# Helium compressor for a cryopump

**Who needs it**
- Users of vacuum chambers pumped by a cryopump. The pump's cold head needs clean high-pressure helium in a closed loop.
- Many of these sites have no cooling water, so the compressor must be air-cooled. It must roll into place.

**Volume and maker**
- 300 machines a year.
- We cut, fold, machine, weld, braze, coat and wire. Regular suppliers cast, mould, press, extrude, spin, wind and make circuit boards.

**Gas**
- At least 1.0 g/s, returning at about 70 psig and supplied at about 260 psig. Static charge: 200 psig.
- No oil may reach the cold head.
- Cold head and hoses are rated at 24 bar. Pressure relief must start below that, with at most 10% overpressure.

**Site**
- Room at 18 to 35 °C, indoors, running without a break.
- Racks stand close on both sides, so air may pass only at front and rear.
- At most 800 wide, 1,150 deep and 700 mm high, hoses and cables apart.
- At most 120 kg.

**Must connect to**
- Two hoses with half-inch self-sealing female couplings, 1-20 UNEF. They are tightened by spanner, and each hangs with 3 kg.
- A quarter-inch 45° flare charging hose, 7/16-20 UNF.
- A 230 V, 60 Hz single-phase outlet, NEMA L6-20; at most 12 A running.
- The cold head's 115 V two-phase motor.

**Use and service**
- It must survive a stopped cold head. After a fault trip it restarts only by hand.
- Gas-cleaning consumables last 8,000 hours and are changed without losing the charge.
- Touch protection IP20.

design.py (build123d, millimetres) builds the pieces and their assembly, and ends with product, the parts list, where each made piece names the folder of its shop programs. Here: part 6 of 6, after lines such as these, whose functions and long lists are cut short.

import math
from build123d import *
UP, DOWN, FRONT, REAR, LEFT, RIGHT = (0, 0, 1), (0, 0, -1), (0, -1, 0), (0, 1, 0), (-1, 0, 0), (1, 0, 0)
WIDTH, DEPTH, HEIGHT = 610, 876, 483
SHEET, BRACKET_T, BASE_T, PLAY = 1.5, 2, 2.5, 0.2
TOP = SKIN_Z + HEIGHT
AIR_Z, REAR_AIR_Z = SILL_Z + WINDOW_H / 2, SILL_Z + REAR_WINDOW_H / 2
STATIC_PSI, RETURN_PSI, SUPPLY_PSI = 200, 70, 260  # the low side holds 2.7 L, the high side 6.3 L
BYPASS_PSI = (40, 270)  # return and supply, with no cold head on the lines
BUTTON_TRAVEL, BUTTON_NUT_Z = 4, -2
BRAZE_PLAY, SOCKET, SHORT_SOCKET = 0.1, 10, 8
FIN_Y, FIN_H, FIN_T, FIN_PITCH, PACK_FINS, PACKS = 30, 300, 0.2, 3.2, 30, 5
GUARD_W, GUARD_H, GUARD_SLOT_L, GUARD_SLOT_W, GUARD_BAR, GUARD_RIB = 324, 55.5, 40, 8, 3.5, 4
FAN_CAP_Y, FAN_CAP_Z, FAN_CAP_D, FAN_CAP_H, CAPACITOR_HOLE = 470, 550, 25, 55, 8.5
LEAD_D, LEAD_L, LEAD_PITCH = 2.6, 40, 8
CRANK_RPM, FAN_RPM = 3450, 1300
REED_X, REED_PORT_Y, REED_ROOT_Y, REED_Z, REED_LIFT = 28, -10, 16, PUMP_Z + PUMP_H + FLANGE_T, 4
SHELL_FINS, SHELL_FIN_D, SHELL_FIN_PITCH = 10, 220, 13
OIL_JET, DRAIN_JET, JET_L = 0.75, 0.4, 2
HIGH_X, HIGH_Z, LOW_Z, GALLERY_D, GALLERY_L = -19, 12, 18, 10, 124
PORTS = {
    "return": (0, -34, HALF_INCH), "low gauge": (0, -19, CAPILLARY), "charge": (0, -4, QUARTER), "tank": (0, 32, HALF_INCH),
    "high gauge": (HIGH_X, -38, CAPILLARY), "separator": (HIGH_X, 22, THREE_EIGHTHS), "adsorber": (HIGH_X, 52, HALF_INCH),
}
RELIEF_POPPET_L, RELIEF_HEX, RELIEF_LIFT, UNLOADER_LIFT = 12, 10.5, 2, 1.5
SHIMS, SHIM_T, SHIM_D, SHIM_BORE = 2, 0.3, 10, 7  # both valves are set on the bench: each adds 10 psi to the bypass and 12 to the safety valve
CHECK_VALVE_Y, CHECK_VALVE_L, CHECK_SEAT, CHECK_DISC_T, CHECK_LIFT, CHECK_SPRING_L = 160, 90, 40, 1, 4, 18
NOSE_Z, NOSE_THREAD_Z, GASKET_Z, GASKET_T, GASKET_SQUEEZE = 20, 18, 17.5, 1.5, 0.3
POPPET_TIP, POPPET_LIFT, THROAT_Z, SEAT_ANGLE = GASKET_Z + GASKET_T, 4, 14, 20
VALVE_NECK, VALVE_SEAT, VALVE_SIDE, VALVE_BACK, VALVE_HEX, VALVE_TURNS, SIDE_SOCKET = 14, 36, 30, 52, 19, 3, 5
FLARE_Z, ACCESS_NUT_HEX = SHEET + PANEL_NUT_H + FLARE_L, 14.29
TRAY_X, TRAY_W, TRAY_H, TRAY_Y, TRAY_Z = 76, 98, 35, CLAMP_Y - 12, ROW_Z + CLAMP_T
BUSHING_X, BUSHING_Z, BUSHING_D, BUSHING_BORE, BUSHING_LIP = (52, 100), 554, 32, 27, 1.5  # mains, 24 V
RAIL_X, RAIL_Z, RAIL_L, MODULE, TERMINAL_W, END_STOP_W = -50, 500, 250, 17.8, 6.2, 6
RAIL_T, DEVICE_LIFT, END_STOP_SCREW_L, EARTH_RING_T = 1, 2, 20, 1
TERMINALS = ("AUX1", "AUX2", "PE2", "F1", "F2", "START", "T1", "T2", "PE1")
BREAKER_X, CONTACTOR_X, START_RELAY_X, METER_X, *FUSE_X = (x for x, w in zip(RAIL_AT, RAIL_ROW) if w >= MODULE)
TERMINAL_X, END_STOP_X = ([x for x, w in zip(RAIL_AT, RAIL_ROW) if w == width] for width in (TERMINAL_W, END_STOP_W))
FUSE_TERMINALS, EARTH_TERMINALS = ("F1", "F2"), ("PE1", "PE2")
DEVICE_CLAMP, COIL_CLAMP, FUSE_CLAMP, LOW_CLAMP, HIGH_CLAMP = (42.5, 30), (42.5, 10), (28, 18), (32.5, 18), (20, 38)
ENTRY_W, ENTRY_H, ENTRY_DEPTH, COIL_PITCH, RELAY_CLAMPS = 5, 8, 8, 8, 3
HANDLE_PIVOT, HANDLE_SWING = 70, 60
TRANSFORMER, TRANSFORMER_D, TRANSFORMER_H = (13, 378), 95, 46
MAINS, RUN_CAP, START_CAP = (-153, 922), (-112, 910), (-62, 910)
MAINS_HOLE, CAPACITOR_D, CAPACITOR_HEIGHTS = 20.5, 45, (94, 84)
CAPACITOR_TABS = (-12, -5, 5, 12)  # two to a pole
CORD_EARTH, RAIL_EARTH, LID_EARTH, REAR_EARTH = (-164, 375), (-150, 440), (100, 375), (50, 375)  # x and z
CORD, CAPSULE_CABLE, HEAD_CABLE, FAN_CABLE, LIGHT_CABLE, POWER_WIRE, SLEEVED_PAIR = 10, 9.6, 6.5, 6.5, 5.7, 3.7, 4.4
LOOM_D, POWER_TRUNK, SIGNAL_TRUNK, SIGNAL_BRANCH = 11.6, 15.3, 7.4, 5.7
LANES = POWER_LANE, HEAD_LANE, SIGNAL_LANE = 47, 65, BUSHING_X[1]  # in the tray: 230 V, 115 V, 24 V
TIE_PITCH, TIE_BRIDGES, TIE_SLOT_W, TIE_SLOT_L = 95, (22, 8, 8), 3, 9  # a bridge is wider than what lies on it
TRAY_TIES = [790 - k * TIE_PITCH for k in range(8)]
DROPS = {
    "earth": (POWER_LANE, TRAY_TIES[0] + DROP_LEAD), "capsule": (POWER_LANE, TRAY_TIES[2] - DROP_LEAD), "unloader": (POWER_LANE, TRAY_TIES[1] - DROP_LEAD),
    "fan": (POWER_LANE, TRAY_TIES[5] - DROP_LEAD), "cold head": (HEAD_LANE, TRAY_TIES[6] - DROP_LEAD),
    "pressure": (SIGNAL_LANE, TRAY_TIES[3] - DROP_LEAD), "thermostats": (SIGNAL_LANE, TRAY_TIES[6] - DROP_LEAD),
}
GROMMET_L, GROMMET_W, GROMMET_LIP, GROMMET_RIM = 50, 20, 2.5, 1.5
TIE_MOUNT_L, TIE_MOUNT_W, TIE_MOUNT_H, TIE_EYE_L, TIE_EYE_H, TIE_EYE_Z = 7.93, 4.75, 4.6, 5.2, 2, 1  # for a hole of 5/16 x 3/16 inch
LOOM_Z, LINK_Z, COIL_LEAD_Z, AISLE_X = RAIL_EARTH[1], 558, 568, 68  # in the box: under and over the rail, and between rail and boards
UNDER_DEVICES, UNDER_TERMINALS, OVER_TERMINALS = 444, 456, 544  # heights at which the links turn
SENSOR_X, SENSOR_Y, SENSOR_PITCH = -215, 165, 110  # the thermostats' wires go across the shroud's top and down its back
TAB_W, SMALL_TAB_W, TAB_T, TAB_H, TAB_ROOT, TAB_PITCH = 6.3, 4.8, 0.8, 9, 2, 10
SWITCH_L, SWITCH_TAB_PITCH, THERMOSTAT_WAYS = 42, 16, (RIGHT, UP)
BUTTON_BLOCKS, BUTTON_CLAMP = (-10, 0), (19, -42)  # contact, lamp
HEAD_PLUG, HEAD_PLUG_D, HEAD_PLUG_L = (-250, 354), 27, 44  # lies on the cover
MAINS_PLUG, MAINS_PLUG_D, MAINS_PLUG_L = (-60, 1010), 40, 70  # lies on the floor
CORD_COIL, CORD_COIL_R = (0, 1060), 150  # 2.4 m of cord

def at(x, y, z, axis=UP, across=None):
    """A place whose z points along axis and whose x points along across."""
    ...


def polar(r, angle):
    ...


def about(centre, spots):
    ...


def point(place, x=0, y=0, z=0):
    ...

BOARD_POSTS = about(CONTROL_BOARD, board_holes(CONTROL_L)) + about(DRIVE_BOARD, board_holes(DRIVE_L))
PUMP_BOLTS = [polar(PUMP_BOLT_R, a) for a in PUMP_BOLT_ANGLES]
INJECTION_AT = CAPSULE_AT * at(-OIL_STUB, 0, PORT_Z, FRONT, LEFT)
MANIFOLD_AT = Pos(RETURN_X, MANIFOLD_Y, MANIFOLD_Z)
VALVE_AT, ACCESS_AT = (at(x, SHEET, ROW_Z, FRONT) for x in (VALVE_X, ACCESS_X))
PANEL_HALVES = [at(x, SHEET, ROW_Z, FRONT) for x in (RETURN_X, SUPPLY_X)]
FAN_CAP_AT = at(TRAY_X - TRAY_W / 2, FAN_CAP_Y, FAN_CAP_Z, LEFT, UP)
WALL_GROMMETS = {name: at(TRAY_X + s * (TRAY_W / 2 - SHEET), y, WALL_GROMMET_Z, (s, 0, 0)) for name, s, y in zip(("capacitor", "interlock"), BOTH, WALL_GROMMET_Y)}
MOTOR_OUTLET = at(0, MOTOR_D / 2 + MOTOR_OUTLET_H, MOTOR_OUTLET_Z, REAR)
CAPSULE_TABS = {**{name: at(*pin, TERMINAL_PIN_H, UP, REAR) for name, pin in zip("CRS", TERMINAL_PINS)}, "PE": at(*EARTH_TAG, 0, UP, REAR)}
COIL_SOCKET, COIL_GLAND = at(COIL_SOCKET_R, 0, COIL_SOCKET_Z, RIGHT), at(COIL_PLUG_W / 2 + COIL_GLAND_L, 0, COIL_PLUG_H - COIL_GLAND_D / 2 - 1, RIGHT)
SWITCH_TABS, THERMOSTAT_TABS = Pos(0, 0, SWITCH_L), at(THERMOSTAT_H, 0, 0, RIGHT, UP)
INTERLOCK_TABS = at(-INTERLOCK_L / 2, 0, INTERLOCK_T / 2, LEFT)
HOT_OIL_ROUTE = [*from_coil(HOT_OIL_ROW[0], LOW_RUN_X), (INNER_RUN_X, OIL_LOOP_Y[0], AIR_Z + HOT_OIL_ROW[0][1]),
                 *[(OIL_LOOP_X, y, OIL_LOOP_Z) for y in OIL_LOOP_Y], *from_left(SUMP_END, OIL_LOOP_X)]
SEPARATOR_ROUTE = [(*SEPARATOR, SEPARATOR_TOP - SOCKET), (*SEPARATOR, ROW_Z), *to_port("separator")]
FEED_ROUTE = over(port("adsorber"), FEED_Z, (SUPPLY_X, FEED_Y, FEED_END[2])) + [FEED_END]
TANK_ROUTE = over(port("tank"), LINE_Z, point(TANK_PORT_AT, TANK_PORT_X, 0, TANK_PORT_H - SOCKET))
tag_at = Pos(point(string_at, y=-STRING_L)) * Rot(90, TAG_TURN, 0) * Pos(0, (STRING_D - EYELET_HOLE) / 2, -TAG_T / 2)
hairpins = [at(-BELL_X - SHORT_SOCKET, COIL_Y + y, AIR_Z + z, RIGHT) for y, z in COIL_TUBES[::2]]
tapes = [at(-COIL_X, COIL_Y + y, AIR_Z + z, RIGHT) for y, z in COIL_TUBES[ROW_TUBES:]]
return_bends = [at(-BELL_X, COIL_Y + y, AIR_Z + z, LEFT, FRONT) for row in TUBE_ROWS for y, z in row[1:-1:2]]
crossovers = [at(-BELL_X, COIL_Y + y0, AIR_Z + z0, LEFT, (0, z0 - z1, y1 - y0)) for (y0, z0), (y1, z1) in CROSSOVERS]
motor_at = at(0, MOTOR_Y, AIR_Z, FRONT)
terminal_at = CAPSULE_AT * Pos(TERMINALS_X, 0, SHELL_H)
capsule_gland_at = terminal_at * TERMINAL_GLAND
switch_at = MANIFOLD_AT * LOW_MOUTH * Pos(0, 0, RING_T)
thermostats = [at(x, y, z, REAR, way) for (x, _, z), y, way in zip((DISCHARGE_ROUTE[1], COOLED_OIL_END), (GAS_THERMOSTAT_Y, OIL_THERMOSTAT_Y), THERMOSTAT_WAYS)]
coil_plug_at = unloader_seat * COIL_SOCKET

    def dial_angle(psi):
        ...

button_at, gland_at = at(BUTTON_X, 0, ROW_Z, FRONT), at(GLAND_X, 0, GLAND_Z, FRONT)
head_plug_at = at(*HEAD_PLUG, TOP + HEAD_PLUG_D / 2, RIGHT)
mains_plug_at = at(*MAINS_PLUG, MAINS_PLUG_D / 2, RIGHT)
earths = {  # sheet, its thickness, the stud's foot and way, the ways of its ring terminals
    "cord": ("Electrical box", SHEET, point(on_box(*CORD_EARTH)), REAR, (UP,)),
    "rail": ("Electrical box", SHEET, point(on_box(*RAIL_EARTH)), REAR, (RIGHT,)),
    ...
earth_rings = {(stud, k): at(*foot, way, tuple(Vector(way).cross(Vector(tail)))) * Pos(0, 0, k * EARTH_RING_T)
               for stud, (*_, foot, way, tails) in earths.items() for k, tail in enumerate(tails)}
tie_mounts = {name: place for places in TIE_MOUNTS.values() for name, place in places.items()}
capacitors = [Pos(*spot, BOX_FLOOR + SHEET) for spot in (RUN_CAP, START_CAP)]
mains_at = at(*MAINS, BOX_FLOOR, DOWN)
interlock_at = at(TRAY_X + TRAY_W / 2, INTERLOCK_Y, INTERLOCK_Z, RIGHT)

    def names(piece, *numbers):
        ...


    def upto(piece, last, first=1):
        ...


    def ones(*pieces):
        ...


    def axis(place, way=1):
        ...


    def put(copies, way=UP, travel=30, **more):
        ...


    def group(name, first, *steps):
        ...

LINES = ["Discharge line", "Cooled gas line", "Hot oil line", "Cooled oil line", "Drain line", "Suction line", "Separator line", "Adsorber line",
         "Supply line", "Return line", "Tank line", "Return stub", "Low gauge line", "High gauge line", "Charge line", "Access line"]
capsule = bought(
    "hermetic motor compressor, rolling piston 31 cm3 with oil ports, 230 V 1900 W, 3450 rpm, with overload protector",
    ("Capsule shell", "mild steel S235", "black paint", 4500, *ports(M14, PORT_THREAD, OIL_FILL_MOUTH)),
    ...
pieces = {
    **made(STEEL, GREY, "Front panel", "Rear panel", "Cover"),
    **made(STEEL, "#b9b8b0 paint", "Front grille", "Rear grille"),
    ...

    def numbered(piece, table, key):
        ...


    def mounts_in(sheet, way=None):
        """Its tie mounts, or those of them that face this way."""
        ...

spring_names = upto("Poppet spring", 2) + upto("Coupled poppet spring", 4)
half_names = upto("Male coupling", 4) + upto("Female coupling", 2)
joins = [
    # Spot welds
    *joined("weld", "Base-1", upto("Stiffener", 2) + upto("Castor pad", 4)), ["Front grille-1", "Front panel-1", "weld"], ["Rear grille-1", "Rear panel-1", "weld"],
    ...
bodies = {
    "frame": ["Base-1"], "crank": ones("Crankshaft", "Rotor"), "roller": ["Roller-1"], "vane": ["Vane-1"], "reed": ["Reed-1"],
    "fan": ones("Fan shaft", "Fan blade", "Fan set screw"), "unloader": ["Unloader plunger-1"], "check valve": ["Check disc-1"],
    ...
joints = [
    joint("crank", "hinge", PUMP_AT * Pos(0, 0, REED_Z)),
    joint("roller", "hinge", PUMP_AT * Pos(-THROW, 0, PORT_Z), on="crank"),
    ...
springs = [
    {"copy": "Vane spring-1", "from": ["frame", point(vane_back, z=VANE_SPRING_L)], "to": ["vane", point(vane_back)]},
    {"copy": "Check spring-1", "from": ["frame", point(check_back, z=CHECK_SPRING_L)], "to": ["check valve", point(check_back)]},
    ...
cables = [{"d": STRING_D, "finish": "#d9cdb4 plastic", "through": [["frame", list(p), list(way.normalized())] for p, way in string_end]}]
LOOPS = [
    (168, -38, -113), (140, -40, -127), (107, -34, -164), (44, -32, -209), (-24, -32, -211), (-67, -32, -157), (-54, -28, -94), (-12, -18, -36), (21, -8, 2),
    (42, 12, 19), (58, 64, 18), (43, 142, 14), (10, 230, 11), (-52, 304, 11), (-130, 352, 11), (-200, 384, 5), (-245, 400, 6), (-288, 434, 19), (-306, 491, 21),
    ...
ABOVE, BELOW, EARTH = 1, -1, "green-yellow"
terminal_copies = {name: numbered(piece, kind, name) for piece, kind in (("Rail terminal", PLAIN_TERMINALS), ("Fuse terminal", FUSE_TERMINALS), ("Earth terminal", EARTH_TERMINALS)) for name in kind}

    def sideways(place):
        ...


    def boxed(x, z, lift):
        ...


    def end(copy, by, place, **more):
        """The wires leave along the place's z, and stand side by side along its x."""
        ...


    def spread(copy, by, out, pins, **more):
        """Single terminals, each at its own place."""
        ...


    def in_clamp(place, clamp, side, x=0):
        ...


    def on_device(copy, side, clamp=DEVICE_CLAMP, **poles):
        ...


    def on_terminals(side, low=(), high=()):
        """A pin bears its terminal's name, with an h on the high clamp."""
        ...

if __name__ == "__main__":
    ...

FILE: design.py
    def by_terminals(z, *columns, lift=None):
        """A corner in line with these terminals, at the level of their low clamps."""
        return boxed(sum(TERMINAL_X[TERMINALS.index(name)] for name in columns) / len(columns), z, lift or LOW_LIFT)

    def on_tabs(copy, out, **blades):
        """Flag terminals on upright blades."""
        return spread(copy, "flag 6.3", out, {pin: tuple(Vector(point(blade, z=TAB_H / 2)) + Vector(out) * TAB_W / 2) for pin, blade in blades.items()}, row=UP)

    def on_capacitor(n, out, **blades):
        return on_tabs(("Run capacitor-1", "Start capacitor-1")[n], out, **{pin: capacitors[n] * Pos(CAPACITOR_TABS[k], 0, CAPACITOR_HEIGHTS[n]) for pin, k in blades.items()})

    def on_board(board, ref, keyed):
        return {"board": f"{board} board-1", "ref": ref, "keyed": keyed}

    def on_transformer(angle, lift):
        way = polar(1, angle)
        return end("Transformer-1", "lead", at(*boxed(*about(TRANSFORMER, [polar(TRANSFORMER_D / 2, angle)])[0], lift), (way[0], 0, way[1]), REAR))

    def on_button(side):
        return spread("Button contacts-1", "ferrule", (0, 0, side), {pin: in_clamp(button_at, BUTTON_CLAMP, side, x) for pin, x in zip(("contact", "lamp"), BUTTON_BLOCKS)}, row=RIGHT)

    def on_stud(stud, k=0):
        return end(numbered("Earth stud", earths, stud), "ring M5", earth_rings[stud, k] * at(0, -18, 2.5, FRONT), drawn=numbered("Earth ring", earth_rings, (stud, k)), row=earths[stud][3])

    def earth_nut(stud):
        return numbered("Earth nut", earths, stud)

    def in_gland(copy, place, z):
        return {"by": copy, "at": point(place, z=z), "along": axis(place)}

    def on_mounts(d, *mounts):
        return {name: {"tie": numbered("Tie mount", tie_mounts, name), "at": point(tie_mounts[name], z=TIE_MOUNT_H + d / 2), "along": sideways(tie_mounts[name])} for name in mounts}

    def in_tray(lane, d, first, last):
        return {f"tray {n}": {"tie": "Wire tray-1", "at": (lane, TRAY_TIES[n - 1], TRAY_Z + SHEET + GROMMET_RIM + d / 2), "along": FRONT} for n in range(first, last + 1)}

    def on_line(line, start, stop, side, d, **distances):
        """Ties on a straight of a cool line, measured from its start."""
        way = (Vector(stop) - Vector(start)).normalized()
        beside = Vector(start) + Vector(side) * (PORTS[line][2][0] + d) / 2
        return {f"{line} {name}": {"tie": f"{line.capitalize()} line-1", "at": tuple(beside + way * far), "along": tuple(way)} for name, far in distances.items()}

    def along_tray(first, last):
        return [step for n in range(first, last + 1) for step in (TIE_PITCH, f"tray {n}")][1:]

    def drop(name, y=0):
        return (DROPS[name][0], DROPS[name][1] + y, TRAY_Z)

    def dressed(*via, **more):
        return {"via": via, "dressed": True, **more}

    def sleeved(*via, **more):
        return {"via": via, "cover": "grey sleeve", **more}

    def earth_lead(name, after, ends, run, holds=None):
        first, second = (f"{label}.{next(iter(spot.get('pins', '1')))}" for label, spot in ends.items())
        return {"name": name, "after": after, "ends": ends, "holds": holds or {}, "runs": [run], "wires": [["PE", first, second, f"2.5 mm2 {EARTH}"]]}

    def line_link(net, colour, side, fuse, lift):
        """From the breaker to the contactor, and from a twin ferrule there on to the transformer's fuse."""
        poles = {"breaker": BREAKER_X + side * MODULE / 2, "contactor": CONTACTOR_X + side * MODULE / 2, "fuse": FUSE_X[fuse - 1]}
        start, middle, last = poles.values()
        step = 1.2 * MODULE
        return {
            "name": f"{net} link", "after": ON_BENCH,
            "ends": {name: on_device(copy, ABOVE, top=x) for (name, x), copy in zip(poles.items(), ("Breaker-1", "Contactor-1", f"Fuse holder-{fuse}"))},
            "runs": [["breaker", 72, boxed(start + MODULE, LINK_Z + 8, lift), "contactor"],
                     dressed("contactor", *[boxed(x, LINK_Z, y) for x, y in ((middle, CLAMP_LIFT), (middle + step, lift), (last - step, lift), (last, CLAMP_LIFT))], "fuse")],
            "wires": [[net, "breaker.top", "contactor.top", f"2.5 mm2 {colour}", 10], [net, "contactor.top", "fuse.top", f"2.5 mm2 {colour}", 0.5]],
        }

    CLAMP_LIFT, LOW_LIFT = DEVICE_LIFT + DEVICE_CLAMP[1], DEVICE_LIFT + LOW_CLAMP[1]
    ON_BENCH, IN_CABINET = earth_nut("rail"), "Coil plug screw-1"
    TRIPS = {"gas": "silicone violet", "oil": "silicone brown", "pressure": "grey", "interlock": "white"}
    run_flags, start_flags = (point(place, z=height + TAB_H / 2)[2] for place, height in zip(capacitors, CAPACITOR_HEIGHTS))
    relay_x = [START_RELAY_X + k * 2 * MODULE / RELAY_CLAMPS for k in (-1, 0, 1)]
    fan_plug = (POWER_LANE, TRAY_TIES[4] - TIE_PITCH / 2, TRAY_Z + SHEET + 5)
    cord_coil = [(x, y, CORD / 2) for x, y in about(CORD_COIL, [polar(CORD_COIL_R - 2 * k, 170 - 40 * k) for k in range(23)])]

    # Supplies
    #   230 V, 10 A: mains cord 3 x 2.5 mm2, two-pole breaker D16 (L1, L2), two-pole contactor, terminals T1 and T2; no wire that the breaker guards is under 2.5 mm2
    #   230 V, 0.5 A: from T1 and T2 through the fuse terminals F1 and F2 (2 A) to terminals AUX1 and AUX2
    #   24 V, 0.5 A for the control board (J1) and 115 V, 0.8 A for the drive board (J1): two separate windings of the transformer, behind the breaker and two fuses of 1 A
    #   Earth: the cord has a stud of its own in the box; leads of 2.5 mm2 go from the box to its lid and to terminal PE1, from there to rear panel and base,
    #     and from the base to front panel and cover; the rail joins PE1 and PE2; the coat is masked round each stud
    # Loads and inputs
    #   Capsule motor, 8.7 A: T1, T2, START (run capacitor; start capacitor through the start relay) and PE1; cable 4 x 2.5 mm2, flag terminals
    #   Fan motor, 0.4 A: AUX1, AUX2 and PE2; cable 3 x 0.75 mm2 to a plug in the tray, which also takes the leads of its capacitor
    #   Unloading valve, 0.05 A: AUX1, AUX2 and PE2; cable 3 x 0.75 mm2, valve plug
    #   Hour meter: AUX1 and AUX2; wires of 0.75 mm2
    #   Contactor coil, 24 V: J2 of the control board, behind its relay and its fuse of 1 A; coil lead 2 x 0.5 mm2
    #   Relay of the drive board, 24 V: J8 of the control board to its J2; run lead 2 x 0.5 mm2
    #   Cold head motor, 115 V, two phases: J3 of the drive board (fuse of 1.25 A, relay, phase network) and PE1; cable 4 x 0.75 mm2 through the front gland
    #   Power button and its lamp, 24 V: J3 of the control board; signal harness, 4 x 0.5 mm2
    #   Gas and oil thermostats, low pressure switch and cover interlock, 24 V, in series with the button and a relay that holds itself: J4 to J7; signal harness, 2 x 0.5 mm2 each
    harnesses = [
        # In the box
        line_link("L1", "black", -1, 1, 23), line_link("L2", "red", 1, 2, 41),
        {"name": "Load loom", "after": ON_BENCH,
         "ends": {"stud": on_stud("rail"), "contactor": on_device("Contactor-1", BELOW, T1=CONTACTOR_X - MODULE / 2, T2=CONTACTOR_X + MODULE / 2),
                  "run capacitor": on_capacitor(0, FRONT, A=1, B=2), "relay": on_device("Start relay-1", BELOW, k5=relay_x[0], k2=relay_x[1]),
                  "terminals": on_terminals(BELOW, ("START", "T1", "T2", "PE1"), ("START", "T1", "T2"))},
         "holds": on_mounts(LOOM_D, "loom 1", "loom 2", "loom 3"),
         "runs": [dressed("stud", "loom 1", "loom 2", "loom 3", by_terminals(LOOM_Z, "T1", "T2", lift=29), "terminals"),
                  dressed("contactor", boxed(CONTACTOR_X, UNDER_DEVICES, CLAMP_LIFT), boxed(-88, LOOM_Z, 11), "loom 1"),
                  dressed("run capacitor", boxed(RUN_CAP[0], run_flags, 11), "loom 1"),
                  dressed("relay", boxed(sum(relay_x[:2]) / 2, UNDER_DEVICES, CLAMP_LIFT), "loom 2")],
         "wires": [["PE", "stud.1", "terminals.PE1", f"2.5 mm2 {EARTH}"],
                   ["T1", "contactor.T1", "terminals.T1", "2.5 mm2 black", 9.2], ["T2", "contactor.T2", "terminals.T2", "2.5 mm2 red", 9.2],
                   ["T1", "run capacitor.A", "terminals.T1h", "2.5 mm2 black", 5], ["START", "run capacitor.B", "terminals.START", "2.5 mm2 yellow", 5],
                   ["T2", "relay.k5", "terminals.T2h", "2.5 mm2 red", 0.02], ["START", "relay.k2", "terminals.STARTh", "2.5 mm2 yellow", 0.02]]},
        {"name": "Start links", "after": ON_BENCH,
         "ends": {"run capacitor": on_capacitor(0, REAR, A=0), "start A": on_capacitor(1, REAR, A=0), "start B": on_capacitor(1, REAR, B=3),
                  "relay": on_device("Start relay-1", BELOW, k1=relay_x[2])},
         "runs": [dressed("run capacitor", boxed(RUN_CAP[0] + CAPACITOR_TABS[0], run_flags, 56), boxed(START_CAP[0] + CAPACITOR_TABS[0], start_flags, 56), "start A"),
                  dressed("start B", boxed(START_CAP[0] + CAPACITOR_TABS[3], start_flags, 58), boxed(relay_x[2], UNDER_DEVICES, 58), boxed(relay_x[2], UNDER_DEVICES, CLAMP_LIFT), "relay")],
         "wires": [["T1", "run capacitor.A", "start A.A", "2.5 mm2 black"], ["BOOST", "start B.B", "relay.k1", "2.5 mm2 brown"]]},
        {"name": "Fuse links", "after": ON_BENCH,
         "ends": {"feed": on_terminals(ABOVE, ("T1", "T2")), "fuses in": on_terminals(ABOVE, FUSE_TERMINALS), "fuses out": on_terminals(BELOW, FUSE_TERMINALS),
                  "fused": on_terminals(BELOW, ("AUX1", "AUX2")), "tap": on_terminals(BELOW, high=("AUX1", "AUX2")),
                  "meter": on_device("Hour meter-1", BELOW, a=METER_X - MODULE / 4, b=METER_X + MODULE / 4)},
         "runs": [dressed("feed", by_terminals(OVER_TERMINALS, "T1", "T2"), by_terminals(OVER_TERMINALS, *FUSE_TERMINALS), "fuses in"),
                  dressed("fuses out", by_terminals(UNDER_TERMINALS, *FUSE_TERMINALS), by_terminals(UNDER_TERMINALS, "AUX1", "AUX2"), "fused"),
                  dressed("tap", by_terminals(UNDER_DEVICES, "AUX1", "AUX2", lift=46), boxed(METER_X, UNDER_DEVICES, 42), "meter")],
         "wires": [["T1", "feed.T1", "fuses in.F1", "2.5 mm2 black", 0.5], ["T2", "feed.T2", "fuses in.F2", "2.5 mm2 red", 0.5],
                   ["AUX1", "fuses out.F1", "fused.AUX1", "0.75 mm2 black", 0.5], ["AUX2", "fuses out.F2", "fused.AUX2", "0.75 mm2 red", 0.5],
                   ["AUX1", "tap.AUX1h", "meter.a", "0.75 mm2 black", 0.01], ["AUX2", "tap.AUX2h", "meter.b", "0.75 mm2 red", 0.01]]},
        {"name": "Transformer leads", "after": ON_BENCH,
         "ends": {"primary": on_transformer(95, 28), "fuses": on_device("Fuse holder-1", BELOW, a=FUSE_X[0], b=FUSE_X[1]),
                  "24 V winding": on_transformer(35, 14), "control": on_board("Control", "J1", "coding key"),
                  "115 V winding": on_transformer(10, 34), "drive": on_board("Drive", "J1", "coding key")},
         "holds": on_mounts(SIGNAL_BRANCH, "24 V"),
         "runs": [["primary", 46, "fuses"], sleeved("24 V winding", 42, "24 V", 80, boxed(68, 465, 20), boxed(76, 480, 40), "control"), ["115 V winding", 80, boxed(80, 410, 48), "drive"]],
         "wires": [["PRIMARY1", "primary.1", "fuses.a", "0.75 mm2 black", 0.5], ["PRIMARY2", "primary.2", "fuses.b", "0.75 mm2 red", 0.5],
                   ["AC_IN", "24 V winding.1", "control.1", "1 mm2 violet", 0.5], ["AC2", "24 V winding.2", "control.2", "1 mm2 grey", 0.5],
                   ["LINE", "115 V winding.1", "drive.1", "0.75 mm2 brown", 0.8], ["COMMON", "115 V winding.2", "drive.2", "0.75 mm2 white", 0.8]]},
        {"name": "Coil lead", "after": ON_BENCH,
         "ends": {"board": on_board("Control", "J2", "coding key"), "coil": on_device("Contactor-1", ABOVE, COIL_CLAMP, A1=CONTACTOR_X - COIL_PITCH / 2, A2=CONTACTOR_X + COIL_PITCH / 2)},
         "holds": on_mounts(SLEEVED_PAIR, "coil 1", "coil 2"),
         "runs": [sleeved("board", boxed(83, 498, 42), boxed(75, 520, 42), boxed(75, 572, 30), boxed(32, 570, 8), "coil 1", "coil 2", boxed(CONTACTOR_X, COIL_LEAD_Z, 12), "coil", dressed=True)],
         "wires": [["RUN", "board.1", "coil.A1", "0.5 mm2 red", 0.2], ["AC2", "board.2", "coil.A2", "0.5 mm2 grey", 0.2]]},
        {"name": "Run lead", "after": ON_BENCH,
         "ends": {"control": on_board("Control", "J8", "label"), "drive": on_board("Drive", "J2", "label")},
         "runs": [["control", 60, "drive"]],
         "wires": [["HELD>RUN", "control.1", "drive.1", "0.5 mm2 blue", 0.02], ["GND>RUN_RETURN", "control.2", "drive.2", "0.5 mm2 white", 0.02]]},

        # Earth leads. The cover's lies in a loop on the base, and lets the cover stand beside the machine; the lid's lets the lid hang beside the box
        earth_lead("Cabinet earth", earth_nut("rear panel"), {"terminal": on_terminals(ABOVE, ["PE1"]), "panel": on_stud("rear panel")},
                   dressed("terminal", by_terminals(OVER_TERMINALS, "PE1"), (REAR_EARTH[0], 845, OVER_TERMINALS), (REAR_EARTH[0], 845, 510), (REAR_EARTH[0], 868, 485), "rear 1", "panel"), on_mounts(POWER_WIRE, "rear 1")),
        earth_lead("Base earth", earth_nut("base rear"), {"panel": on_stud("rear panel", 1), "base": on_stud("base rear")},
                   dressed("panel", "rear 2", "rear 3", (REAR_EARTH[0], 868, 106.5), "base"), on_mounts(POWER_WIRE, "rear 2", "rear 3")),
        earth_lead("Front earth", earth_nut("base side"), {"base": on_stud("base side"), "panel": on_stud("front panel")}, ["base", 96, "front lead", 112, "panel"], on_mounts(POWER_WIRE, "front lead")),
        earth_lead("Cover earth", earth_nut("base side"), {"base": on_stud("base side", 1), "cover": on_stud("cover")},
                   ["base", 42.5, "cover lead", 1000, (255, 450, 107), (225, 600, 107), (255, 660, 107), (288, 620, 107), (286, 330, 115), (286, 220, 220), "cover"], on_mounts(POWER_WIRE, "cover lead")),
        earth_lead("Lid earth", earth_nut("box"), {"box": on_stud("box"), "lid": on_stud("lid")}, ["box", 260, boxed(0, 327, 58), boxed(-28, 350, 60), boxed(0, 375, 64), "lid"]),

        # In the tray, each voltage has its lane. Branches are tied to cool lines only, with heat-stable ties; the capsule's hangs in a free bow, as the capsule rocks on its mounts
        {"name": "Power harness", "after": IN_CABINET,
         "ends": {"capsule feed": on_terminals(ABOVE, high=("START", "T1", "T2", "PE1")), "fan feed": on_terminals(ABOVE, high=("AUX1", "AUX2", "PE2")),
                  "unloader feed": on_terminals(ABOVE, ("AUX1", "AUX2", "PE2")), "strip": {"by": "strip", "at": boxed(39, BUSHING_Z, 15), "along": (*polar(1, 135), 0)},
                  "capsule": on_tabs("Capsule shell-1", RIGHT, **{pin: terminal_at * tab for pin, tab in CAPSULE_TABS.items()}),
                  "unloader": end("Unloader coil-1", "screw", coil_plug_at * COIL_GLAND, drawn="Coil plug-1"),
                  "fan capacitor": end("Fan capacitor-1", "lead", FAN_CAP_AT * at(0, 0, FAN_CAP_H + LEAD_L, UP, REAR), pitch=LEAD_PITCH),
                  "fan": end("Wire tray-1", "Mini-Fit 2x3", at(*fan_plug, REAR), mates="Fan lead.plug", fitted_in_place=True)},
         "holds": {"bush": {"at": (POWER_LANE, DEPTH, BUSHING_Z + 2), "along": FRONT}, **in_tray(POWER_LANE, POWER_TRUNK, 1, 3), **in_tray(POWER_LANE, FAN_CABLE, 4, 5),
                   "gland": in_gland("Capsule gland-1", capsule_gland_at, 10),
                   "can": {"tie": "Fan capacitor-1", "at": point(FAN_CAP_AT, 0, -(FAN_CAP_D + SIGNAL_BRANCH) / 2, FAN_CAP_H - 12), "along": RIGHT},
                   **on_line("tank", *TANK_ROUTE[2:0:-1], UP, LIGHT_CABLE, rear=140, front=260), **on_line("tank", *TANK_ROUTE[1::-1], RIGHT, LIGHT_CABLE, high=70, low=165)},
         "runs": [["capsule feed", 68, "bush"], ["fan feed", 78, "bush"], ["unloader feed", 48, "strip"], ["strip", 22, "bush"], ["bush", 88, *along_tray(1, 5), 37, "fan"],
                  ["tray 3", 245, drop("capsule"), (55, 500, 478), (35, 448, 465), "gland", 49, "capsule"],
                  ["tray 2", 149, drop("unloader"), "tank rear", 120, "tank front", 122, "tank high", 95, "tank low", 125, "unloader"],
                  {"via": ["fan capacitor", 115, (-92, 455, FAN_CAP_Z), (-68, 445, FAN_CAP_Z), "can", 90, point(WALL_GROMMETS["capacitor"]), "tray 5"], "cover": "sleeve"}],
         "wires": [["FAN_CAP1", "fan capacitor.1", "fan.4", "0.75 mm2 brown", 0.3], ["FAN_CAP2", "fan capacitor.2", "fan.5", "0.75 mm2 white", 0.3],
                   ["AUX1", "unloader feed.AUX1", "strip.1", "0.75 mm2 silicone brown", 0.05], ["AUX2", "unloader feed.AUX2", "strip.2", "0.75 mm2 silicone blue", 0.05],
                   ["PE", "unloader feed.PE2", "strip.3", f"0.75 mm2 silicone {EARTH}"]],

         "cables": [{"kind": "4x2.5 silicone cable", "d": CAPSULE_CABLE, "from": "capsule feed", "to": "capsule",
                     "cores": [["T1", "T1h", "R", "black", 7], ["T2", "T2h", "C", "brown", 8.7], ["START", "STARTh", "S", "grey", 5], ["PE", "PE1h", "PE", EARTH]]},
                    {"kind": "3x0.75 silicone cable", "d": LIGHT_CABLE, "from": "fan feed", "to": "fan",
                     "cores": [["AUX1", "AUX1h", "1", "brown", 0.4], ["AUX2", "AUX2h", "2", "blue", 0.4], ["PE", "PE2h", "3", EARTH]]},
                    {"kind": "3x0.75 silicone cable", "d": LIGHT_CABLE, "from": "strip", "to": "unloader",
                     "cores": [["AUX1", "1", "1", "brown", 0.05], ["AUX2", "2", "2", "blue", 0.05], ["PE", "3", "3", EARTH]]}]},
        {"name": "Fan lead", "after": "Strap screw-4",
         "ends": {"motor": end("Fan motor-1", "lead", motor_at * MOTOR_OUTLET), "plug": end("Wire tray-1", "Mini-Fit 2x3", at(*fan_plug, FRONT), mates="Power harness.fan")},
         "holds": {"guard": {"tie": "Fan guard-1", "at": point(motor_at, (GUARD_SLOT_L + GUARD_RIB) / 2, 12 * (GUARD_SLOT_W + GUARD_BAR), BRACKET_T - FAN_CABLE / 2), "along": UP},
                   **in_tray(POWER_LANE, FAN_CABLE, 6, 6)},
         "runs": [["motor", 86, "guard", 142, drop("fan"), "tray 6", 37, "plug"]],
         "cables": [{"kind": "5x0.5 cable", "d": FAN_CABLE, "from": "motor", "to": "plug",
                     "cores": [["AUX1", "1", "1", "black", 0.4], ["AUX2", "2", "2", "blue", 0.4], ["PE", "3", "3", EARTH], ["FAN_CAP1", "4", "4", "brown", 0.3], ["FAN_CAP2", "5", "5", "grey", 0.3]]}]},
        {"name": "Signal harness", "after": IN_CABINET,
         "ends": {"J3": on_board("Control", "J3", "four poles"), **{f"J{n}": on_board("Control", f"J{n}", "label and wire colour") for n in range(4, 8)},
                  **{name: end(f"Thermostat-{n + 1}", "spade 6.3", thermostats[n] * THERMOSTAT_TABS * Pos(0, 0, TAB_H), pitch=TAB_PITCH) for n, name in enumerate(("gas", "oil"))},
                  "pressure": end("Pressure switch-1", "spade 6.3", switch_at * SWITCH_TABS * Pos(0, 0, TAB_H), pitch=SWITCH_TAB_PITCH),
                  "interlock": end("Interlock switch-1", "spade 4.8", interlock_at * INTERLOCK_TABS * Pos(0, 0, TAB_H), pitch=TAB_PITCH),
                  "button top": on_button(ABOVE), "button bottom": on_button(BELOW)},
         "holds": {"bush": {"at": boxed(SIGNAL_LANE, BUSHING_Z, 20), "along": FRONT}, **in_tray(SIGNAL_LANE, SIGNAL_TRUNK, 1, 8),
                   "fork": {"at": (SIGNAL_LANE, TRAY_Y - 8, TRAY_Z + 9), "along": FRONT},
                   **on_line("separator", *SEPARATOR_ROUTE[-2:], LEFT, SLEEVED_PAIR, high=50, low=170), **on_line("adsorber", *FEED_ROUTE[1::-1], LEFT, SLEEVED_PAIR, low=60),
                   **on_mounts(SIGNAL_BRANCH, "top 1", "top 2", "top 3"), **on_mounts(SLEEVED_PAIR, "back 1", "back 2")},
         "runs": [["J3", 90, boxed(84, 530, 52), "bush"], *[[f"J{n}", length, "bush"] for n, length in enumerate((52, 50, 52, 58), 4)],
                  sleeved("bush", 112.5, *along_tray(1, 8), 45.5, "fork"), ["fork", 70, (75, 50, 552), "button top"], ["fork", 100, (92, 62, 505), (78, 50, 482), "button bottom"],
                  sleeved("tray 1", 100, (106, 745, 545), point(WALL_GROMMETS["interlock"]), "interlock"),
                  sleeved("tray 4", 148, drop("pressure"), "separator high", 120, "separator low", 112, "adsorber low", 148, (122, 450, 212), (138, 510, 200), "pressure"),
                  sleeved("tray 7", 140, drop("thermostats"), (90, SENSOR_Y, 484), "top 1", SENSOR_PITCH, "top 2", SENSOR_PITCH, "top 3", 145, (-222, 190, 478), (-232, 250, 440), "gas"),
                  sleeved("top 3", 112, (-208, 190, 474), "back 1", SENSOR_PITCH, "back 2", 150, (-212, 230, 255), (-207, 295, 262), "oil")],
         "wires": [["+24V", "J3.1", "button top.contact", "0.5 mm2 blue", 0.05], ["CHAIN0", "J3.2", "button bottom.contact", "0.5 mm2 blue", 0.05],
                   ["RUN", "J3.3", "button top.lamp", "0.5 mm2 red", 0.02], ["AC2", "J3.4", "button bottom.lamp", "0.5 mm2 red", 0.02],
                   *[[f"CHAIN{n + 2 - pin}", f"J{n + 4}.{pin}", f"{name}.{pin}", f"0.5 mm2 {colour}", 0.05] for n, (name, colour) in enumerate(TRIPS.items()) for pin in (1, 2)]]},
        # Cables from outside are gripped by their glands. The cord's earth core is its longest
        {"name": "Cold head cable", "after": IN_CABINET,
         "ends": {"board": {**on_board("Drive", "J3", "three poles"), "fitted_in_place": True}, "earth": on_terminals(BELOW, high=["PE1"]),
                  "strip": {"by": "strip", "at": boxed(61, 478, 54), "along": DOWN},
                  "plug": end("Cold head plug-1", "solder", head_plug_at * Pos(0, 0, HEAD_PLUG_L), drawn="Cold head plug-1")},
         "holds": {**in_tray(HEAD_LANE, HEAD_CABLE, 1, 7), **on_mounts(HEAD_CABLE, "head 1", "head 2"), "gland": in_gland("Front gland-1", gland_at, 6)},
         "runs": [["board", 68, "strip"], ["earth", 72, boxed(58, 452, 47), "strip"],
                  ["strip", 202, boxed(60, 545, 35), boxed(58, BUSHING_Z, 0), boxed(58, BUSHING_Z, -20), *along_tray(1, 7), 147, drop("cold head"), "head 1", 85, "head 2", 67.5, "gland"],
                  ["gland", 8380, *[(x, y, TOP + z) for x, y, z in LOOPS], "plug"]],
         "wires": [["PHASE_A", "strip.1", "board.1", "0.75 mm2 brown", 0.18], ["PHASE_B", "strip.2", "board.2", "0.75 mm2 black", 0.18],
                   ["COMMON", "strip.3", "board.3", "0.75 mm2 grey", 0.26], ["PE", "strip.4", "earth.PE1h", f"0.75 mm2 {EARTH}"]],
         "cables": [{"kind": "4x0.75 rubber cable", "d": HEAD_CABLE, "from": "strip", "to": "plug",
                     "cores": [["PHASE_A", "1", "A", "brown", 0.18], ["PHASE_B", "2", "B", "black", 0.18], ["COMMON", "3", "C", "grey", 0.26], ["PE", "4", "D", EARTH]]}]},
        {"name": "Mains cord", "after": earth_nut("cord"),
         "ends": {"plug": end("Mains plug-1", "mould", mains_plug_at * Pos(0, 0, MAINS_PLUG_L)), "strip": {"by": "strip", "at": point(mains_at, z=-45), "along": UP},
                  "breaker": on_device("Breaker-1", BELOW, X=BREAKER_X - MODULE / 2, Y=BREAKER_X + MODULE / 2), "stud": on_stud("cord")},
         "holds": {"gland": in_gland("Mains gland-1", mains_at, 7)},
         "runs": [["plug", 2590, *reversed(cord_coil), (*MAINS, 100), "gland", 52, "strip"], ["strip", 97, "breaker"], ["strip", 130, boxed(-164, 425, 32), boxed(-164, 425, 10), "stud"]],
         "wires": [["MAINS1", "strip.1", "breaker.X", "2.5 mm2 black", 10], ["MAINS2", "strip.2", "breaker.Y", "2.5 mm2 red", 10], ["PE", "strip.3", "stud.1", f"2.5 mm2 {EARTH}"]],
         "cables": [{"kind": "3x2.5 rubber cable", "d": CORD, "from": "plug", "to": "strip", "cores": [["MAINS1", "X", "1", "black", 10], ["MAINS2", "Y", "2", "red", 10], ["PE", "G", "3", EARTH]]}]},
    ]

    def vessel_end(n, boss, way):
        return [group(f"head {n}", f"Vessel head-{n}", put(boss, way)), put(f"@head {n}", way)]

    def male_half(n):
        """The poppet goes into its body, and the body screws into its adapter over ring and spring."""
        return [
            group(f"poppet {n}", f"Male poppet-{n}", put(f"Poppet seal-{n}", FRONT)),
            group(f"male {n}", f"Male coupling-{n}", put(f"Coupling gasket-{n}", FRONT), put(f"@poppet {n}", REAR, 60)),
            put([f"Adapter ring-{n}", spring_names[n - 1]], FRONT), put(f"@male {n}", FRONT),
        ]

    def female_half(n):
        """The stem screws into the body through sleeve and spring, and the body into its adapter over the ring."""
        return [
            group(f"sleeve {n}", f"Coupling sleeve-{n}", put(f"Sleeve seal-{n}", FRONT)), group(f"stem {n}", f"Coupling stem-{n}", put(f"Stem seal-{n}", FRONT, 50)),
            group(f"female {n}", f"Female coupling-{n}", put(f"Union nut-{n}", FRONT, 60), *[put(copy, REAR, 50) for copy in (spring_names[n + 3], f"@sleeve {n}", f"@stem {n}")]),
            put(f"Adapter ring-{n + 4}", REAR), put(f"@female {n}", REAR),
        ]

    def relief_poppet(n, way):
        return group(f"relief poppet {n}", f"Relief poppet-{n}", put(f"Seat disc-{n}", [-v for v in way]), *[put(shim, way) for shim in upto("Bypass shim", n * SHIMS, (n - 1) * SHIMS + 1)])

    def plugged(n, way):
        return [put(f"Sealing ring-{n}", way), put(f"Screw plug-{n}", way)]

    def studded(piece):
        """Its earth studs are pressed in from outside."""
        return [put(f"Earth stud-{n}", [-v for v in way]) for n, (sheet, *_, way, _) in enumerate(earths.values(), 1) if sheet == piece]

    def earthed(stud, travel=15, *onward):
        """The stud takes the rings of its leads, and its nut."""
        *_, way, tails = earths[stud]
        copies = [*[numbered("Earth ring", earth_rings, (stud, k)) for k in range(len(tails))], earth_nut(stud)]
        return [{"put": [copy], "path": [[travel * v for v in way], *onward]} for copy in copies]

    def gauge_line(n, line):
        return [group(f"gauge line {n}", f"Gauge nipple-{n}", put(f"Gauge nut-{n}", REAR), put(line, REAR)), put(f"@gauge line {n}")]

    capsule_copies = [copy for piece in capsule if piece != "Terminal cover" for copy in upto(piece, len(PUMP_BOLTS) if piece == "Pump bolt" else 1)]
    rail_devices = ["End stop-1", ones("Breaker", "Breaker handle"), *ones("Contactor", "Start relay", "Hour meter"), *upto("Fuse holder", 2),
                    *[terminal_copies[name] for name in TERMINALS], "End stop-2"]

    # Sheets are welded and clinched before their coat; earth test, leak test, oil, evacuating and charging come before lid and cover. These have no steps
    order = [
        {"put": ["Base-1"]}, put(upto("Stiffener", 2) + upto("Castor pad", 4), DOWN), put(upto("Deck nut", 12), DOWN), put(upto("Panel nut", 6)),
        put(names("Cover nut", 1, 2), RIGHT), put(names("Cover nut", 3, 4), LEFT),
        *[put([f"Castor head-{n}", *bodies[f"swivel {n}"], f"Castor wheel-{n}", *bodies.get(f"brake {n - 2}", [])], DOWN) for n in range(1, 5)],
        put(upto("Castor washer", 4)), put(upto("Castor nut", 4)), *studded("Base"), *[put(mounts_in("Base", way), way) for way in (UP, LEFT)],

        group("shroud", "Shroud-1", put(upto("Strap nut", 4), FRONT), put(upto("Baffle nut", 3)), put(upto("Baffle nut", 6, 4) + upto("Clamp nut", 3), DOWN),
              *[put(mounts_in("Shroud", way), way) for way in (UP, REAR)]),
        group("cooler", "Left end plate-1", put(names("Shroud nut", 1, 2), FRONT), *[put(pack, RIGHT) for pack in upto("Fin pack", PACKS)],
              put("Right end plate-1", RIGHT), put(names("Shroud nut", 3, 4), FRONT), put(upto("Hairpin", len(hairpins)), RIGHT, 530),
              put(upto("Turbulator", len(tapes)), LEFT, 500), put(upto("Crossover bend", len(crossovers)), LEFT), put(upto("Return bend", len(return_bends)), LEFT),
              put("@shroud", REAR, 130), put(upto("Shroud screw", 4), REAR),
              put("Air baffle-1", DOWN), put(upto("Baffle screw", 3), DOWN), put("Air baffle-2"), put(upto("Baffle screw", 6, 4))),
        put("@cooler", UP, 80), put(upto("Deck bolt", 4), UP, 400),

        group("capsule", capsule_copies, *[put(fin, UP, 220) for fin in upto("Shell fin", SHELL_FINS)], put("Suction block-1", RIGHT), put("Drain strainer-1"),
              put(upto("Mount rubber", 3), DOWN), put(upto("Mount sleeve", 3), DOWN, 50), put("Capsule gland-1", RIGHT), put("Capsule gland nut-1", LEFT, 10)),
        put("@capsule", UP, 80), put(upto("Mount bolt", 3), DOWN, 70), put(upto("Mount washer", 3)), put(upto("Mount nut", 3)),

        group("separator top", "Separator top-1", put("Dip tube-1", DOWN)),
        # The cap is welded to the bare core; the ring follows the element and is welded from below
        group("cartridge", "Element core-1", put("Element cap-1"), put("Filter element-1", DOWN, 250), put("Element ring-1", DOWN, 50)),
        group("separator", "Separator base-1", put("@cartridge"), put("Separator shell-1", UP, 250), put("@separator top", UP, 280), put("Vessel foot-1", DOWN)),
        group("head 2", "Vessel head-2", put("Tank port-1"), put("Tank dip tube-1", DOWN)),
        group("tank", "Tank shell-1", *vessel_end(1, "Vessel plug-1", DOWN), put("@head 2", UP, 250), put("Vessel foot-2", DOWN)),
        put("@separator", UP, 80), put("@tank", UP, 80), put(upto("Deck bolt", 10, 7), UP, 20),

        group("injection", "Injection block-1", put("Oil strainer-1", FRONT), put("Cooled oil line-1", FRONT)), put("@injection", LEFT, 160),
        *[{"put": [line], "path": [[-SOCKET - 0.1, 0, 0], [0, 0, 25], [-130, 0, 0]]} for line in ones("Hot oil line", "Cooled gas line")],
        put("Discharge line-1", LEFT, 160), put("Suction line-1"), put("Drain line-1"),
        put("Drain orifice-1", RIGHT, 45), *plugged(3, RIGHT), put("Oil orifice-1", LEFT, 45), *plugged(4, LEFT),

        # The manifold's lines are brazed on the bench, the largest first; it is pickled, washed and leak-tested before its seats go in
        group("manifold", "Manifold-1", put(ones("Adsorber line", "Tank line", "Return line", "Separator line")), put("Coupling adapter-5", REAR),
              put(ones("Check valve", "Check disc", "Check spring"), FRONT), put("Return stub-1", FRONT), put("Coupling adapter-1", FRONT),
              group("charging", "Valve body-1", put("Access line-1", LEFT), put("Access fitting-1", FRONT), put("Charge line-1", REAR)), put("@charging"),
              *gauge_line(1, "Low gauge line-1"), *gauge_line(2, "High gauge line-1"),
              put(ones("Bypass seat", "Unloader seat"), RIGHT, 50), relief_poppet(1, RIGHT), put("@relief poppet 1", RIGHT, 45), put("Bypass spring-1", RIGHT), *plugged(1, RIGHT),
              put("Manifold stand-1", DOWN), put(upto("Manifold screw", 2), DOWN)),
        {"put": ["@manifold"], "path": [[0, 0, 20], [25, 0, 0], [0, 0, 400]]}, {"put": names("Deck bolt", 5, 6), "path": [[0, 0, 20], [0, -120, 0], [0, 0, 500]]},
        {"put": ["Clamp bar-1"], "path": [[0, 0, -18], [0, -150, 0]]}, put(upto("Clamp spacer", 3), REAR, 60),

        put("Sealing ring-6", RIGHT), put(ones("Unloader coil", "Unloader plunger"), RIGHT, 45), *plugged(2, FRONT), put("Sealing ring-7", REAR), put("Pressure switch-1", REAR),
        group("safety valve", "Safety valve bonnet-1", put("Safety spring-1", DOWN, 70), relief_poppet(2, UP), put("@relief poppet 2", DOWN, 60), put("Safety valve body-1", DOWN)),
        put("Sealing ring-8"), put("@safety valve"), *plugged(5, UP), *[put([f"Thermostat-{n}", f"Thermostat clip-{n}"], way, 15) for n, way in enumerate(THERMOSTAT_WAYS, 1)],

        *female_half(1),
        group("adsorber", "Adsorber shell-1", put("Adsorber screen-1", UP, 240), put("Dust filter pad-1", UP, 240),
              put("Carbon filter bed-1", UP, 240), put("Dust filter pad-2", UP, 60), put("Adsorber screen-2", UP, 60), put(names("Coupling adapter", 3, 4), FRONT),
              *vessel_end(3, "Vessel plug-2", DOWN), *vessel_end(4, "Vessel plug-3", UP), put("Vessel foot-3", DOWN), *male_half(3), *male_half(4)),
        {"put": ["@adsorber"], "path": [[0, 25, 0], [0, 0, 400]]}, put(names("Deck bolt", 11, 12), UP, 20),
        group("supply", "Supply line-1", put("Coupling adapter-2", FRONT), put("Coupling adapter-6", REAR), *female_half(2), *male_half(2)),
        {"put": ["@supply"], "path": [[0, -25, 0], [0, 0, 150]]}, *male_half(1),
        put("Clamp bar-2"), put(names("Clamp screw", 1, 3), UP, 80), put(upto("Gauge ring", 2), FRONT),

        group("front", "Front panel-1", put(ones("Front grille", "Key plate"), REAR, 50), *studded("Front panel"), *earthed("front panel"),
              *[put([f"Gauge {part}-{n}" for part in ("case", "dial", "pointer", "window")] + names("Dial screw", 2 * n - 1, 2 * n), FRONT, 60) for n in (1, 2)],
              put(upto("Gauge clamp", 2), REAR, 50), put(upto("Gauge clamp nut", 4), REAR),
              put(ones("Button barrel", "Button cap"), FRONT), put("Button nut-1", REAR), put("Button contacts-1", REAR), put("Front gland-1", FRONT), put("Front gland nut-1", REAR)),
        put("@front", FRONT, 80), put(upto("Panel screw", 3), DOWN),
        put(upto("Coupling washer", 2), FRONT), put(upto("Coupling nut", 2) + ones("Access nut", "Valve nut"), FRONT),
        put("Valve stem-1", FRONT, 60), *[put(copy, FRONT) for copy in ones("Packing washer", "Packing", "Packing nut", "Valve knob")], put("Knob set screw-1", RIGHT, 20),

        group("rail", "Device rail-1", *[put(device, RIGHT, RAIL_L) for device in rail_devices], put(upto("End stop screw", 2), REAR, 40)),
        group("box", "Electrical box-1", put(upto("Rail stud", 2) + upto("Board standoff", len(BOARD_POSTS)) + ["Transformer nut-1"], FRONT),
              put(names("Lid nut", 1, 2), RIGHT), put(names("Lid nut", 3, 4), LEFT), *studded("Electrical box"), put(mounts_in("Electrical box"), REAR)),
        # The box is fitted out and wired on the bench
        group("rear", "Rear panel-1", put("Rear grille-1", FRONT, 50), put(upto("Box nut", 6), FRONT), *studded("Rear panel"), put(mounts_in("Rear panel"), FRONT),
              put(upto("Box spacer", 4) + ["Hanger lug-1"], REAR),
              put("@box", REAR), put(upto("Box screw", 6), REAR, 80), put("@rail", REAR, 80), put(upto("Rail nut", 2), REAR, 80),
              put(ones("Transformer", "Control board", "Drive board") + upto("Wire bushing", 2), REAR, 90),
              put(upto("Board screw", len(BOARD_POSTS)) + ["Transformer screw-1"], REAR, 80),
              put("Mains gland-1", DOWN), put("Mains gland nut-1", UP, 15),
              {"put": ones("Run capacitor", "Start capacitor"), "path": [[0, 0, 12], [0, 80, 0]]}, put(upto("Capacitor nut", 2), DOWN), *earthed("rail")),
        put("@rear", REAR, 60), put(upto("Panel screw", 6, 4), DOWN),
        group("tray", "Wire tray-1", put(upto("Grommet", len(DROPS)), DOWN), put("Wall grommet-1", LEFT), put("Wall grommet-2", RIGHT),
              put("Interlock switch-1", RIGHT), put(upto("Interlock screw", 2), RIGHT), put(upto("Interlock nut", 2), LEFT, 15),
              put("Fan capacitor-1", LEFT), put("Capacitor nut-3", RIGHT, 15), put(upto("Tray clamp nut", 2))),
        put("Tray clamp bar-2"), {"put": ["@tray"], "path": [[0, -25, 0], [0, 0, 80]]}, put(upto("Bushing nut", 2), FRONT), put("Clamp screw-2", UP, 80),
        put("Tray clamp bar-1", DOWN), put(upto("Tray clamp screw", 2), DOWN, 45),

        # The earth leads go in first, and then the harnesses, from above into the open tray
        *earthed("rear panel", 40, [300, 0, 0]), *earthed("base rear", 100, [-400, 0, 0]), *earthed("base side"),
        {"put": ["Coil plug-1"], "path": [[0, 15, 0], [40, 0, 0], [0, 0, 450]]}, put("Coil plug screw-1", REAR, 35), put("Terminal cover-1"),

        # Unplugged, the fan goes in and out from the right, between shroud and lines
        group("fan", "Motor strap-1", put("Fan guard-1", FRONT, 60), put(ones("Fan motor", "Fan shaft"), REAR, 90),
              put(upto("Motor screw", 4), REAR, 60), put(upto("Motor nut", 4), FRONT, 60), put("Fan blade-1", FRONT, 60), put("Fan set screw-1", RIGHT, 15)),
        {"put": ["@fan"], "path": [[0, 25, 0], [0, 0, 30], [520, 0, 0]]}, put(upto("Strap screw", 4), REAR),

        # Lid and cover take their earth leads just before they go on
        put("Mains plug-1"), *earthed("cord"), *earthed("box"),
        group("lid", "Box lid-1", *studded("Box lid"), put("Lamp pane-1", FRONT), *earthed("lid")), put("@lid", REAR), put(names("Lid screw", 1, 2), LEFT), put(names("Lid screw", 3, 4), RIGHT),
        group("cover", "Cover-1", *studded("Cover"), *earthed("cover")), put("@cover", UP, 500), put(names("Cover screw", 1, 2), LEFT), put(names("Cover screw", 3, 4), RIGHT),
        put("Cold head plug-1"),
        group("tag", "Tag-1", put("Tag eyelet-1", axis(tag_at))), put("@tag", FRONT, 60), {"put": ["Tag string-1"], "in_place": "tied"},
    ]

    def gauges_at(low, high):
        return {"low pointer": dial_angle(low), "high pointer": dial_angle(high)}

    def running(turns):
        return {"crank": 360 * turns, "roller": -360 * turns, "fan": round(360 * turns * FAN_RPM / CRANK_RPM)}

    product = {
        "name": "Air-cooled cryopump helium compressor",
        "yearly": 300,
        "pieces": pieces,
        "bodies": bodies,
        "joins": joins,
        "joints": joints,
        "stops": [
            {"joint": "service valve", "at": 0, "between": ["Valve stem-1", "Valve body-1"]},
            {"joint": "service valve", "at": 360 * VALVE_TURNS, "between": ["Valve stem-1", "Packing washer-1"]},
            {"joint": "unloader", "at": UNLOADER_LIFT, "between": ["Unloader plunger-1", "Unloader seat-1"]},
            {"joint": "bypass", "at": RELIEF_LIFT, "between": ["Relief poppet-1", "Screw plug-1"]},
            {"joint": "safety valve", "at": RELIEF_LIFT, "between": ["Relief poppet-2", "Safety valve bonnet-1"]},
        ],
        "followers": [{"joint": "vane", "between": ["Vane-1", "Roller-1"], "toward": -1}],
        "springs": springs,
        "drives": [
            {"joint": "crank", "by": ["Stator-1", "Rotor-1"], "rated": 4.7, "peak": 12, "speed": CRANK_RPM * 6, "brake": False},
            {"joint": "fan", "by": ["Fan motor-1", "Fan shaft-1"], "rated": 0.29, "peak": 0.45, "speed": FAN_RPM * 6, "brake": False},
            {"joint": "unloader", "by": ["Unloader coil-1", "Unloader plunger-1"], "rated": 15, "peak": 20, "speed": 100, "brake": False},
        ],
        "tools": [{"on": copy, "at": point(half, z=NOSE_Z), "payload_kg": 3} for copy, half in zip(half_names, PANEL_HALVES)],  # a gas line hangs on each coupling
        "fills": [{"in": "Capsule shell-1", "of": "mineral oil", "litres": 1.7}],  # 0.9 of it goes on into the cooler
        "cables": cables,
        "harnesses": harnesses,
        "order": order,
        "show": [
            {"move": {"service valve": 720}, "seconds": 0.7},
            {"move": {"service valve": 0}, "seconds": 0.7},
            {"move": {"breaker": HANDLE_SWING}, "seconds": 0.3},
            {"move": {"power button": BUTTON_TRAVEL, "unloader": UNLOADER_LIFT}, "seconds": 0.4},
            {"light": True, "seconds": 0.1},
            {"move": {**running(4), "reed": REED_LIFT, "check valve": CHECK_LIFT, **gauges_at(RETURN_PSI, SUPPLY_PSI)}, "seconds": 2.4, "steady": True},
            {"move": {**running(7), "bypass": RELIEF_LIFT, **gauges_at(*BYPASS_PSI)}, "seconds": 1.8, "steady": True},
        ],
        "spec": {
            "grams": 90000,
            "volts": 230, "watts": 2100, "rpm": CRANK_RPM, "bar": 24, "range_c": [16, 38], "ip": 20,
            "meets": ["helium", "compressor oil"],
            "wetted": [*ones(*LINES, "Manifold", "Separator shell", "Adsorber shell", "Tank shell", "Valve body", "Hairpin",
                             "Male poppet", "Poppet seal", "Coupling sleeve", "Sleeve seal", "Stem seal", "Coupling gasket", "Seat disc", "Packing"), *half_names],
            "mates": [
                *[[copy, "1-20 UNEF", point(half, z=NOSE_Z), FRONT] for copy, half in zip(half_names, PANEL_HALVES)],
                ["Access fitting-1", "7/16-20 UNF", point(ACCESS_AT, z=FLARE_Z), FRONT],
            ],
            "flows": [
                {"of": "helium", "bar": 19, "in": point(PANEL_HALVES[0], 3.8, 0, GASKET_Z), "out": point(PANEL_HALVES[1], 3.8, 0, GASKET_Z),
                 "open": {"return poppet": POPPET_LIFT, "supply poppet": POPPET_LIFT, "check valve": CHECK_LIFT, "reed": REED_LIFT, "unloader": UNLOADER_LIFT, "crank": 180},
                 "shut": {"return poppet": 0, "supply poppet": 0}},
                {"of": "helium", "bar": 15, "in": point(ACCESS_AT, z=13), "out": point(MANIFOLD_AT, 0, 0, LOW_Z), "open": {"service valve": 720}, "shut": {"service valve": 0}},
                {"of": "oil", "bar": 19, "in": HOT_OIL_ROUTE[-1], "out": point(INJECTION_AT, -SOCKET), "bore": OIL_JET},
                {"of": "air", "in": [0, 10, AIR_Z], "out": [0, DEPTH - 10, REAR_AIR_Z]},
            ],
            "loads": [{"in": copy, "bar": 27} for copy in ones("Separator shell", "Adsorber shell", "Tank shell")],
        },
    }
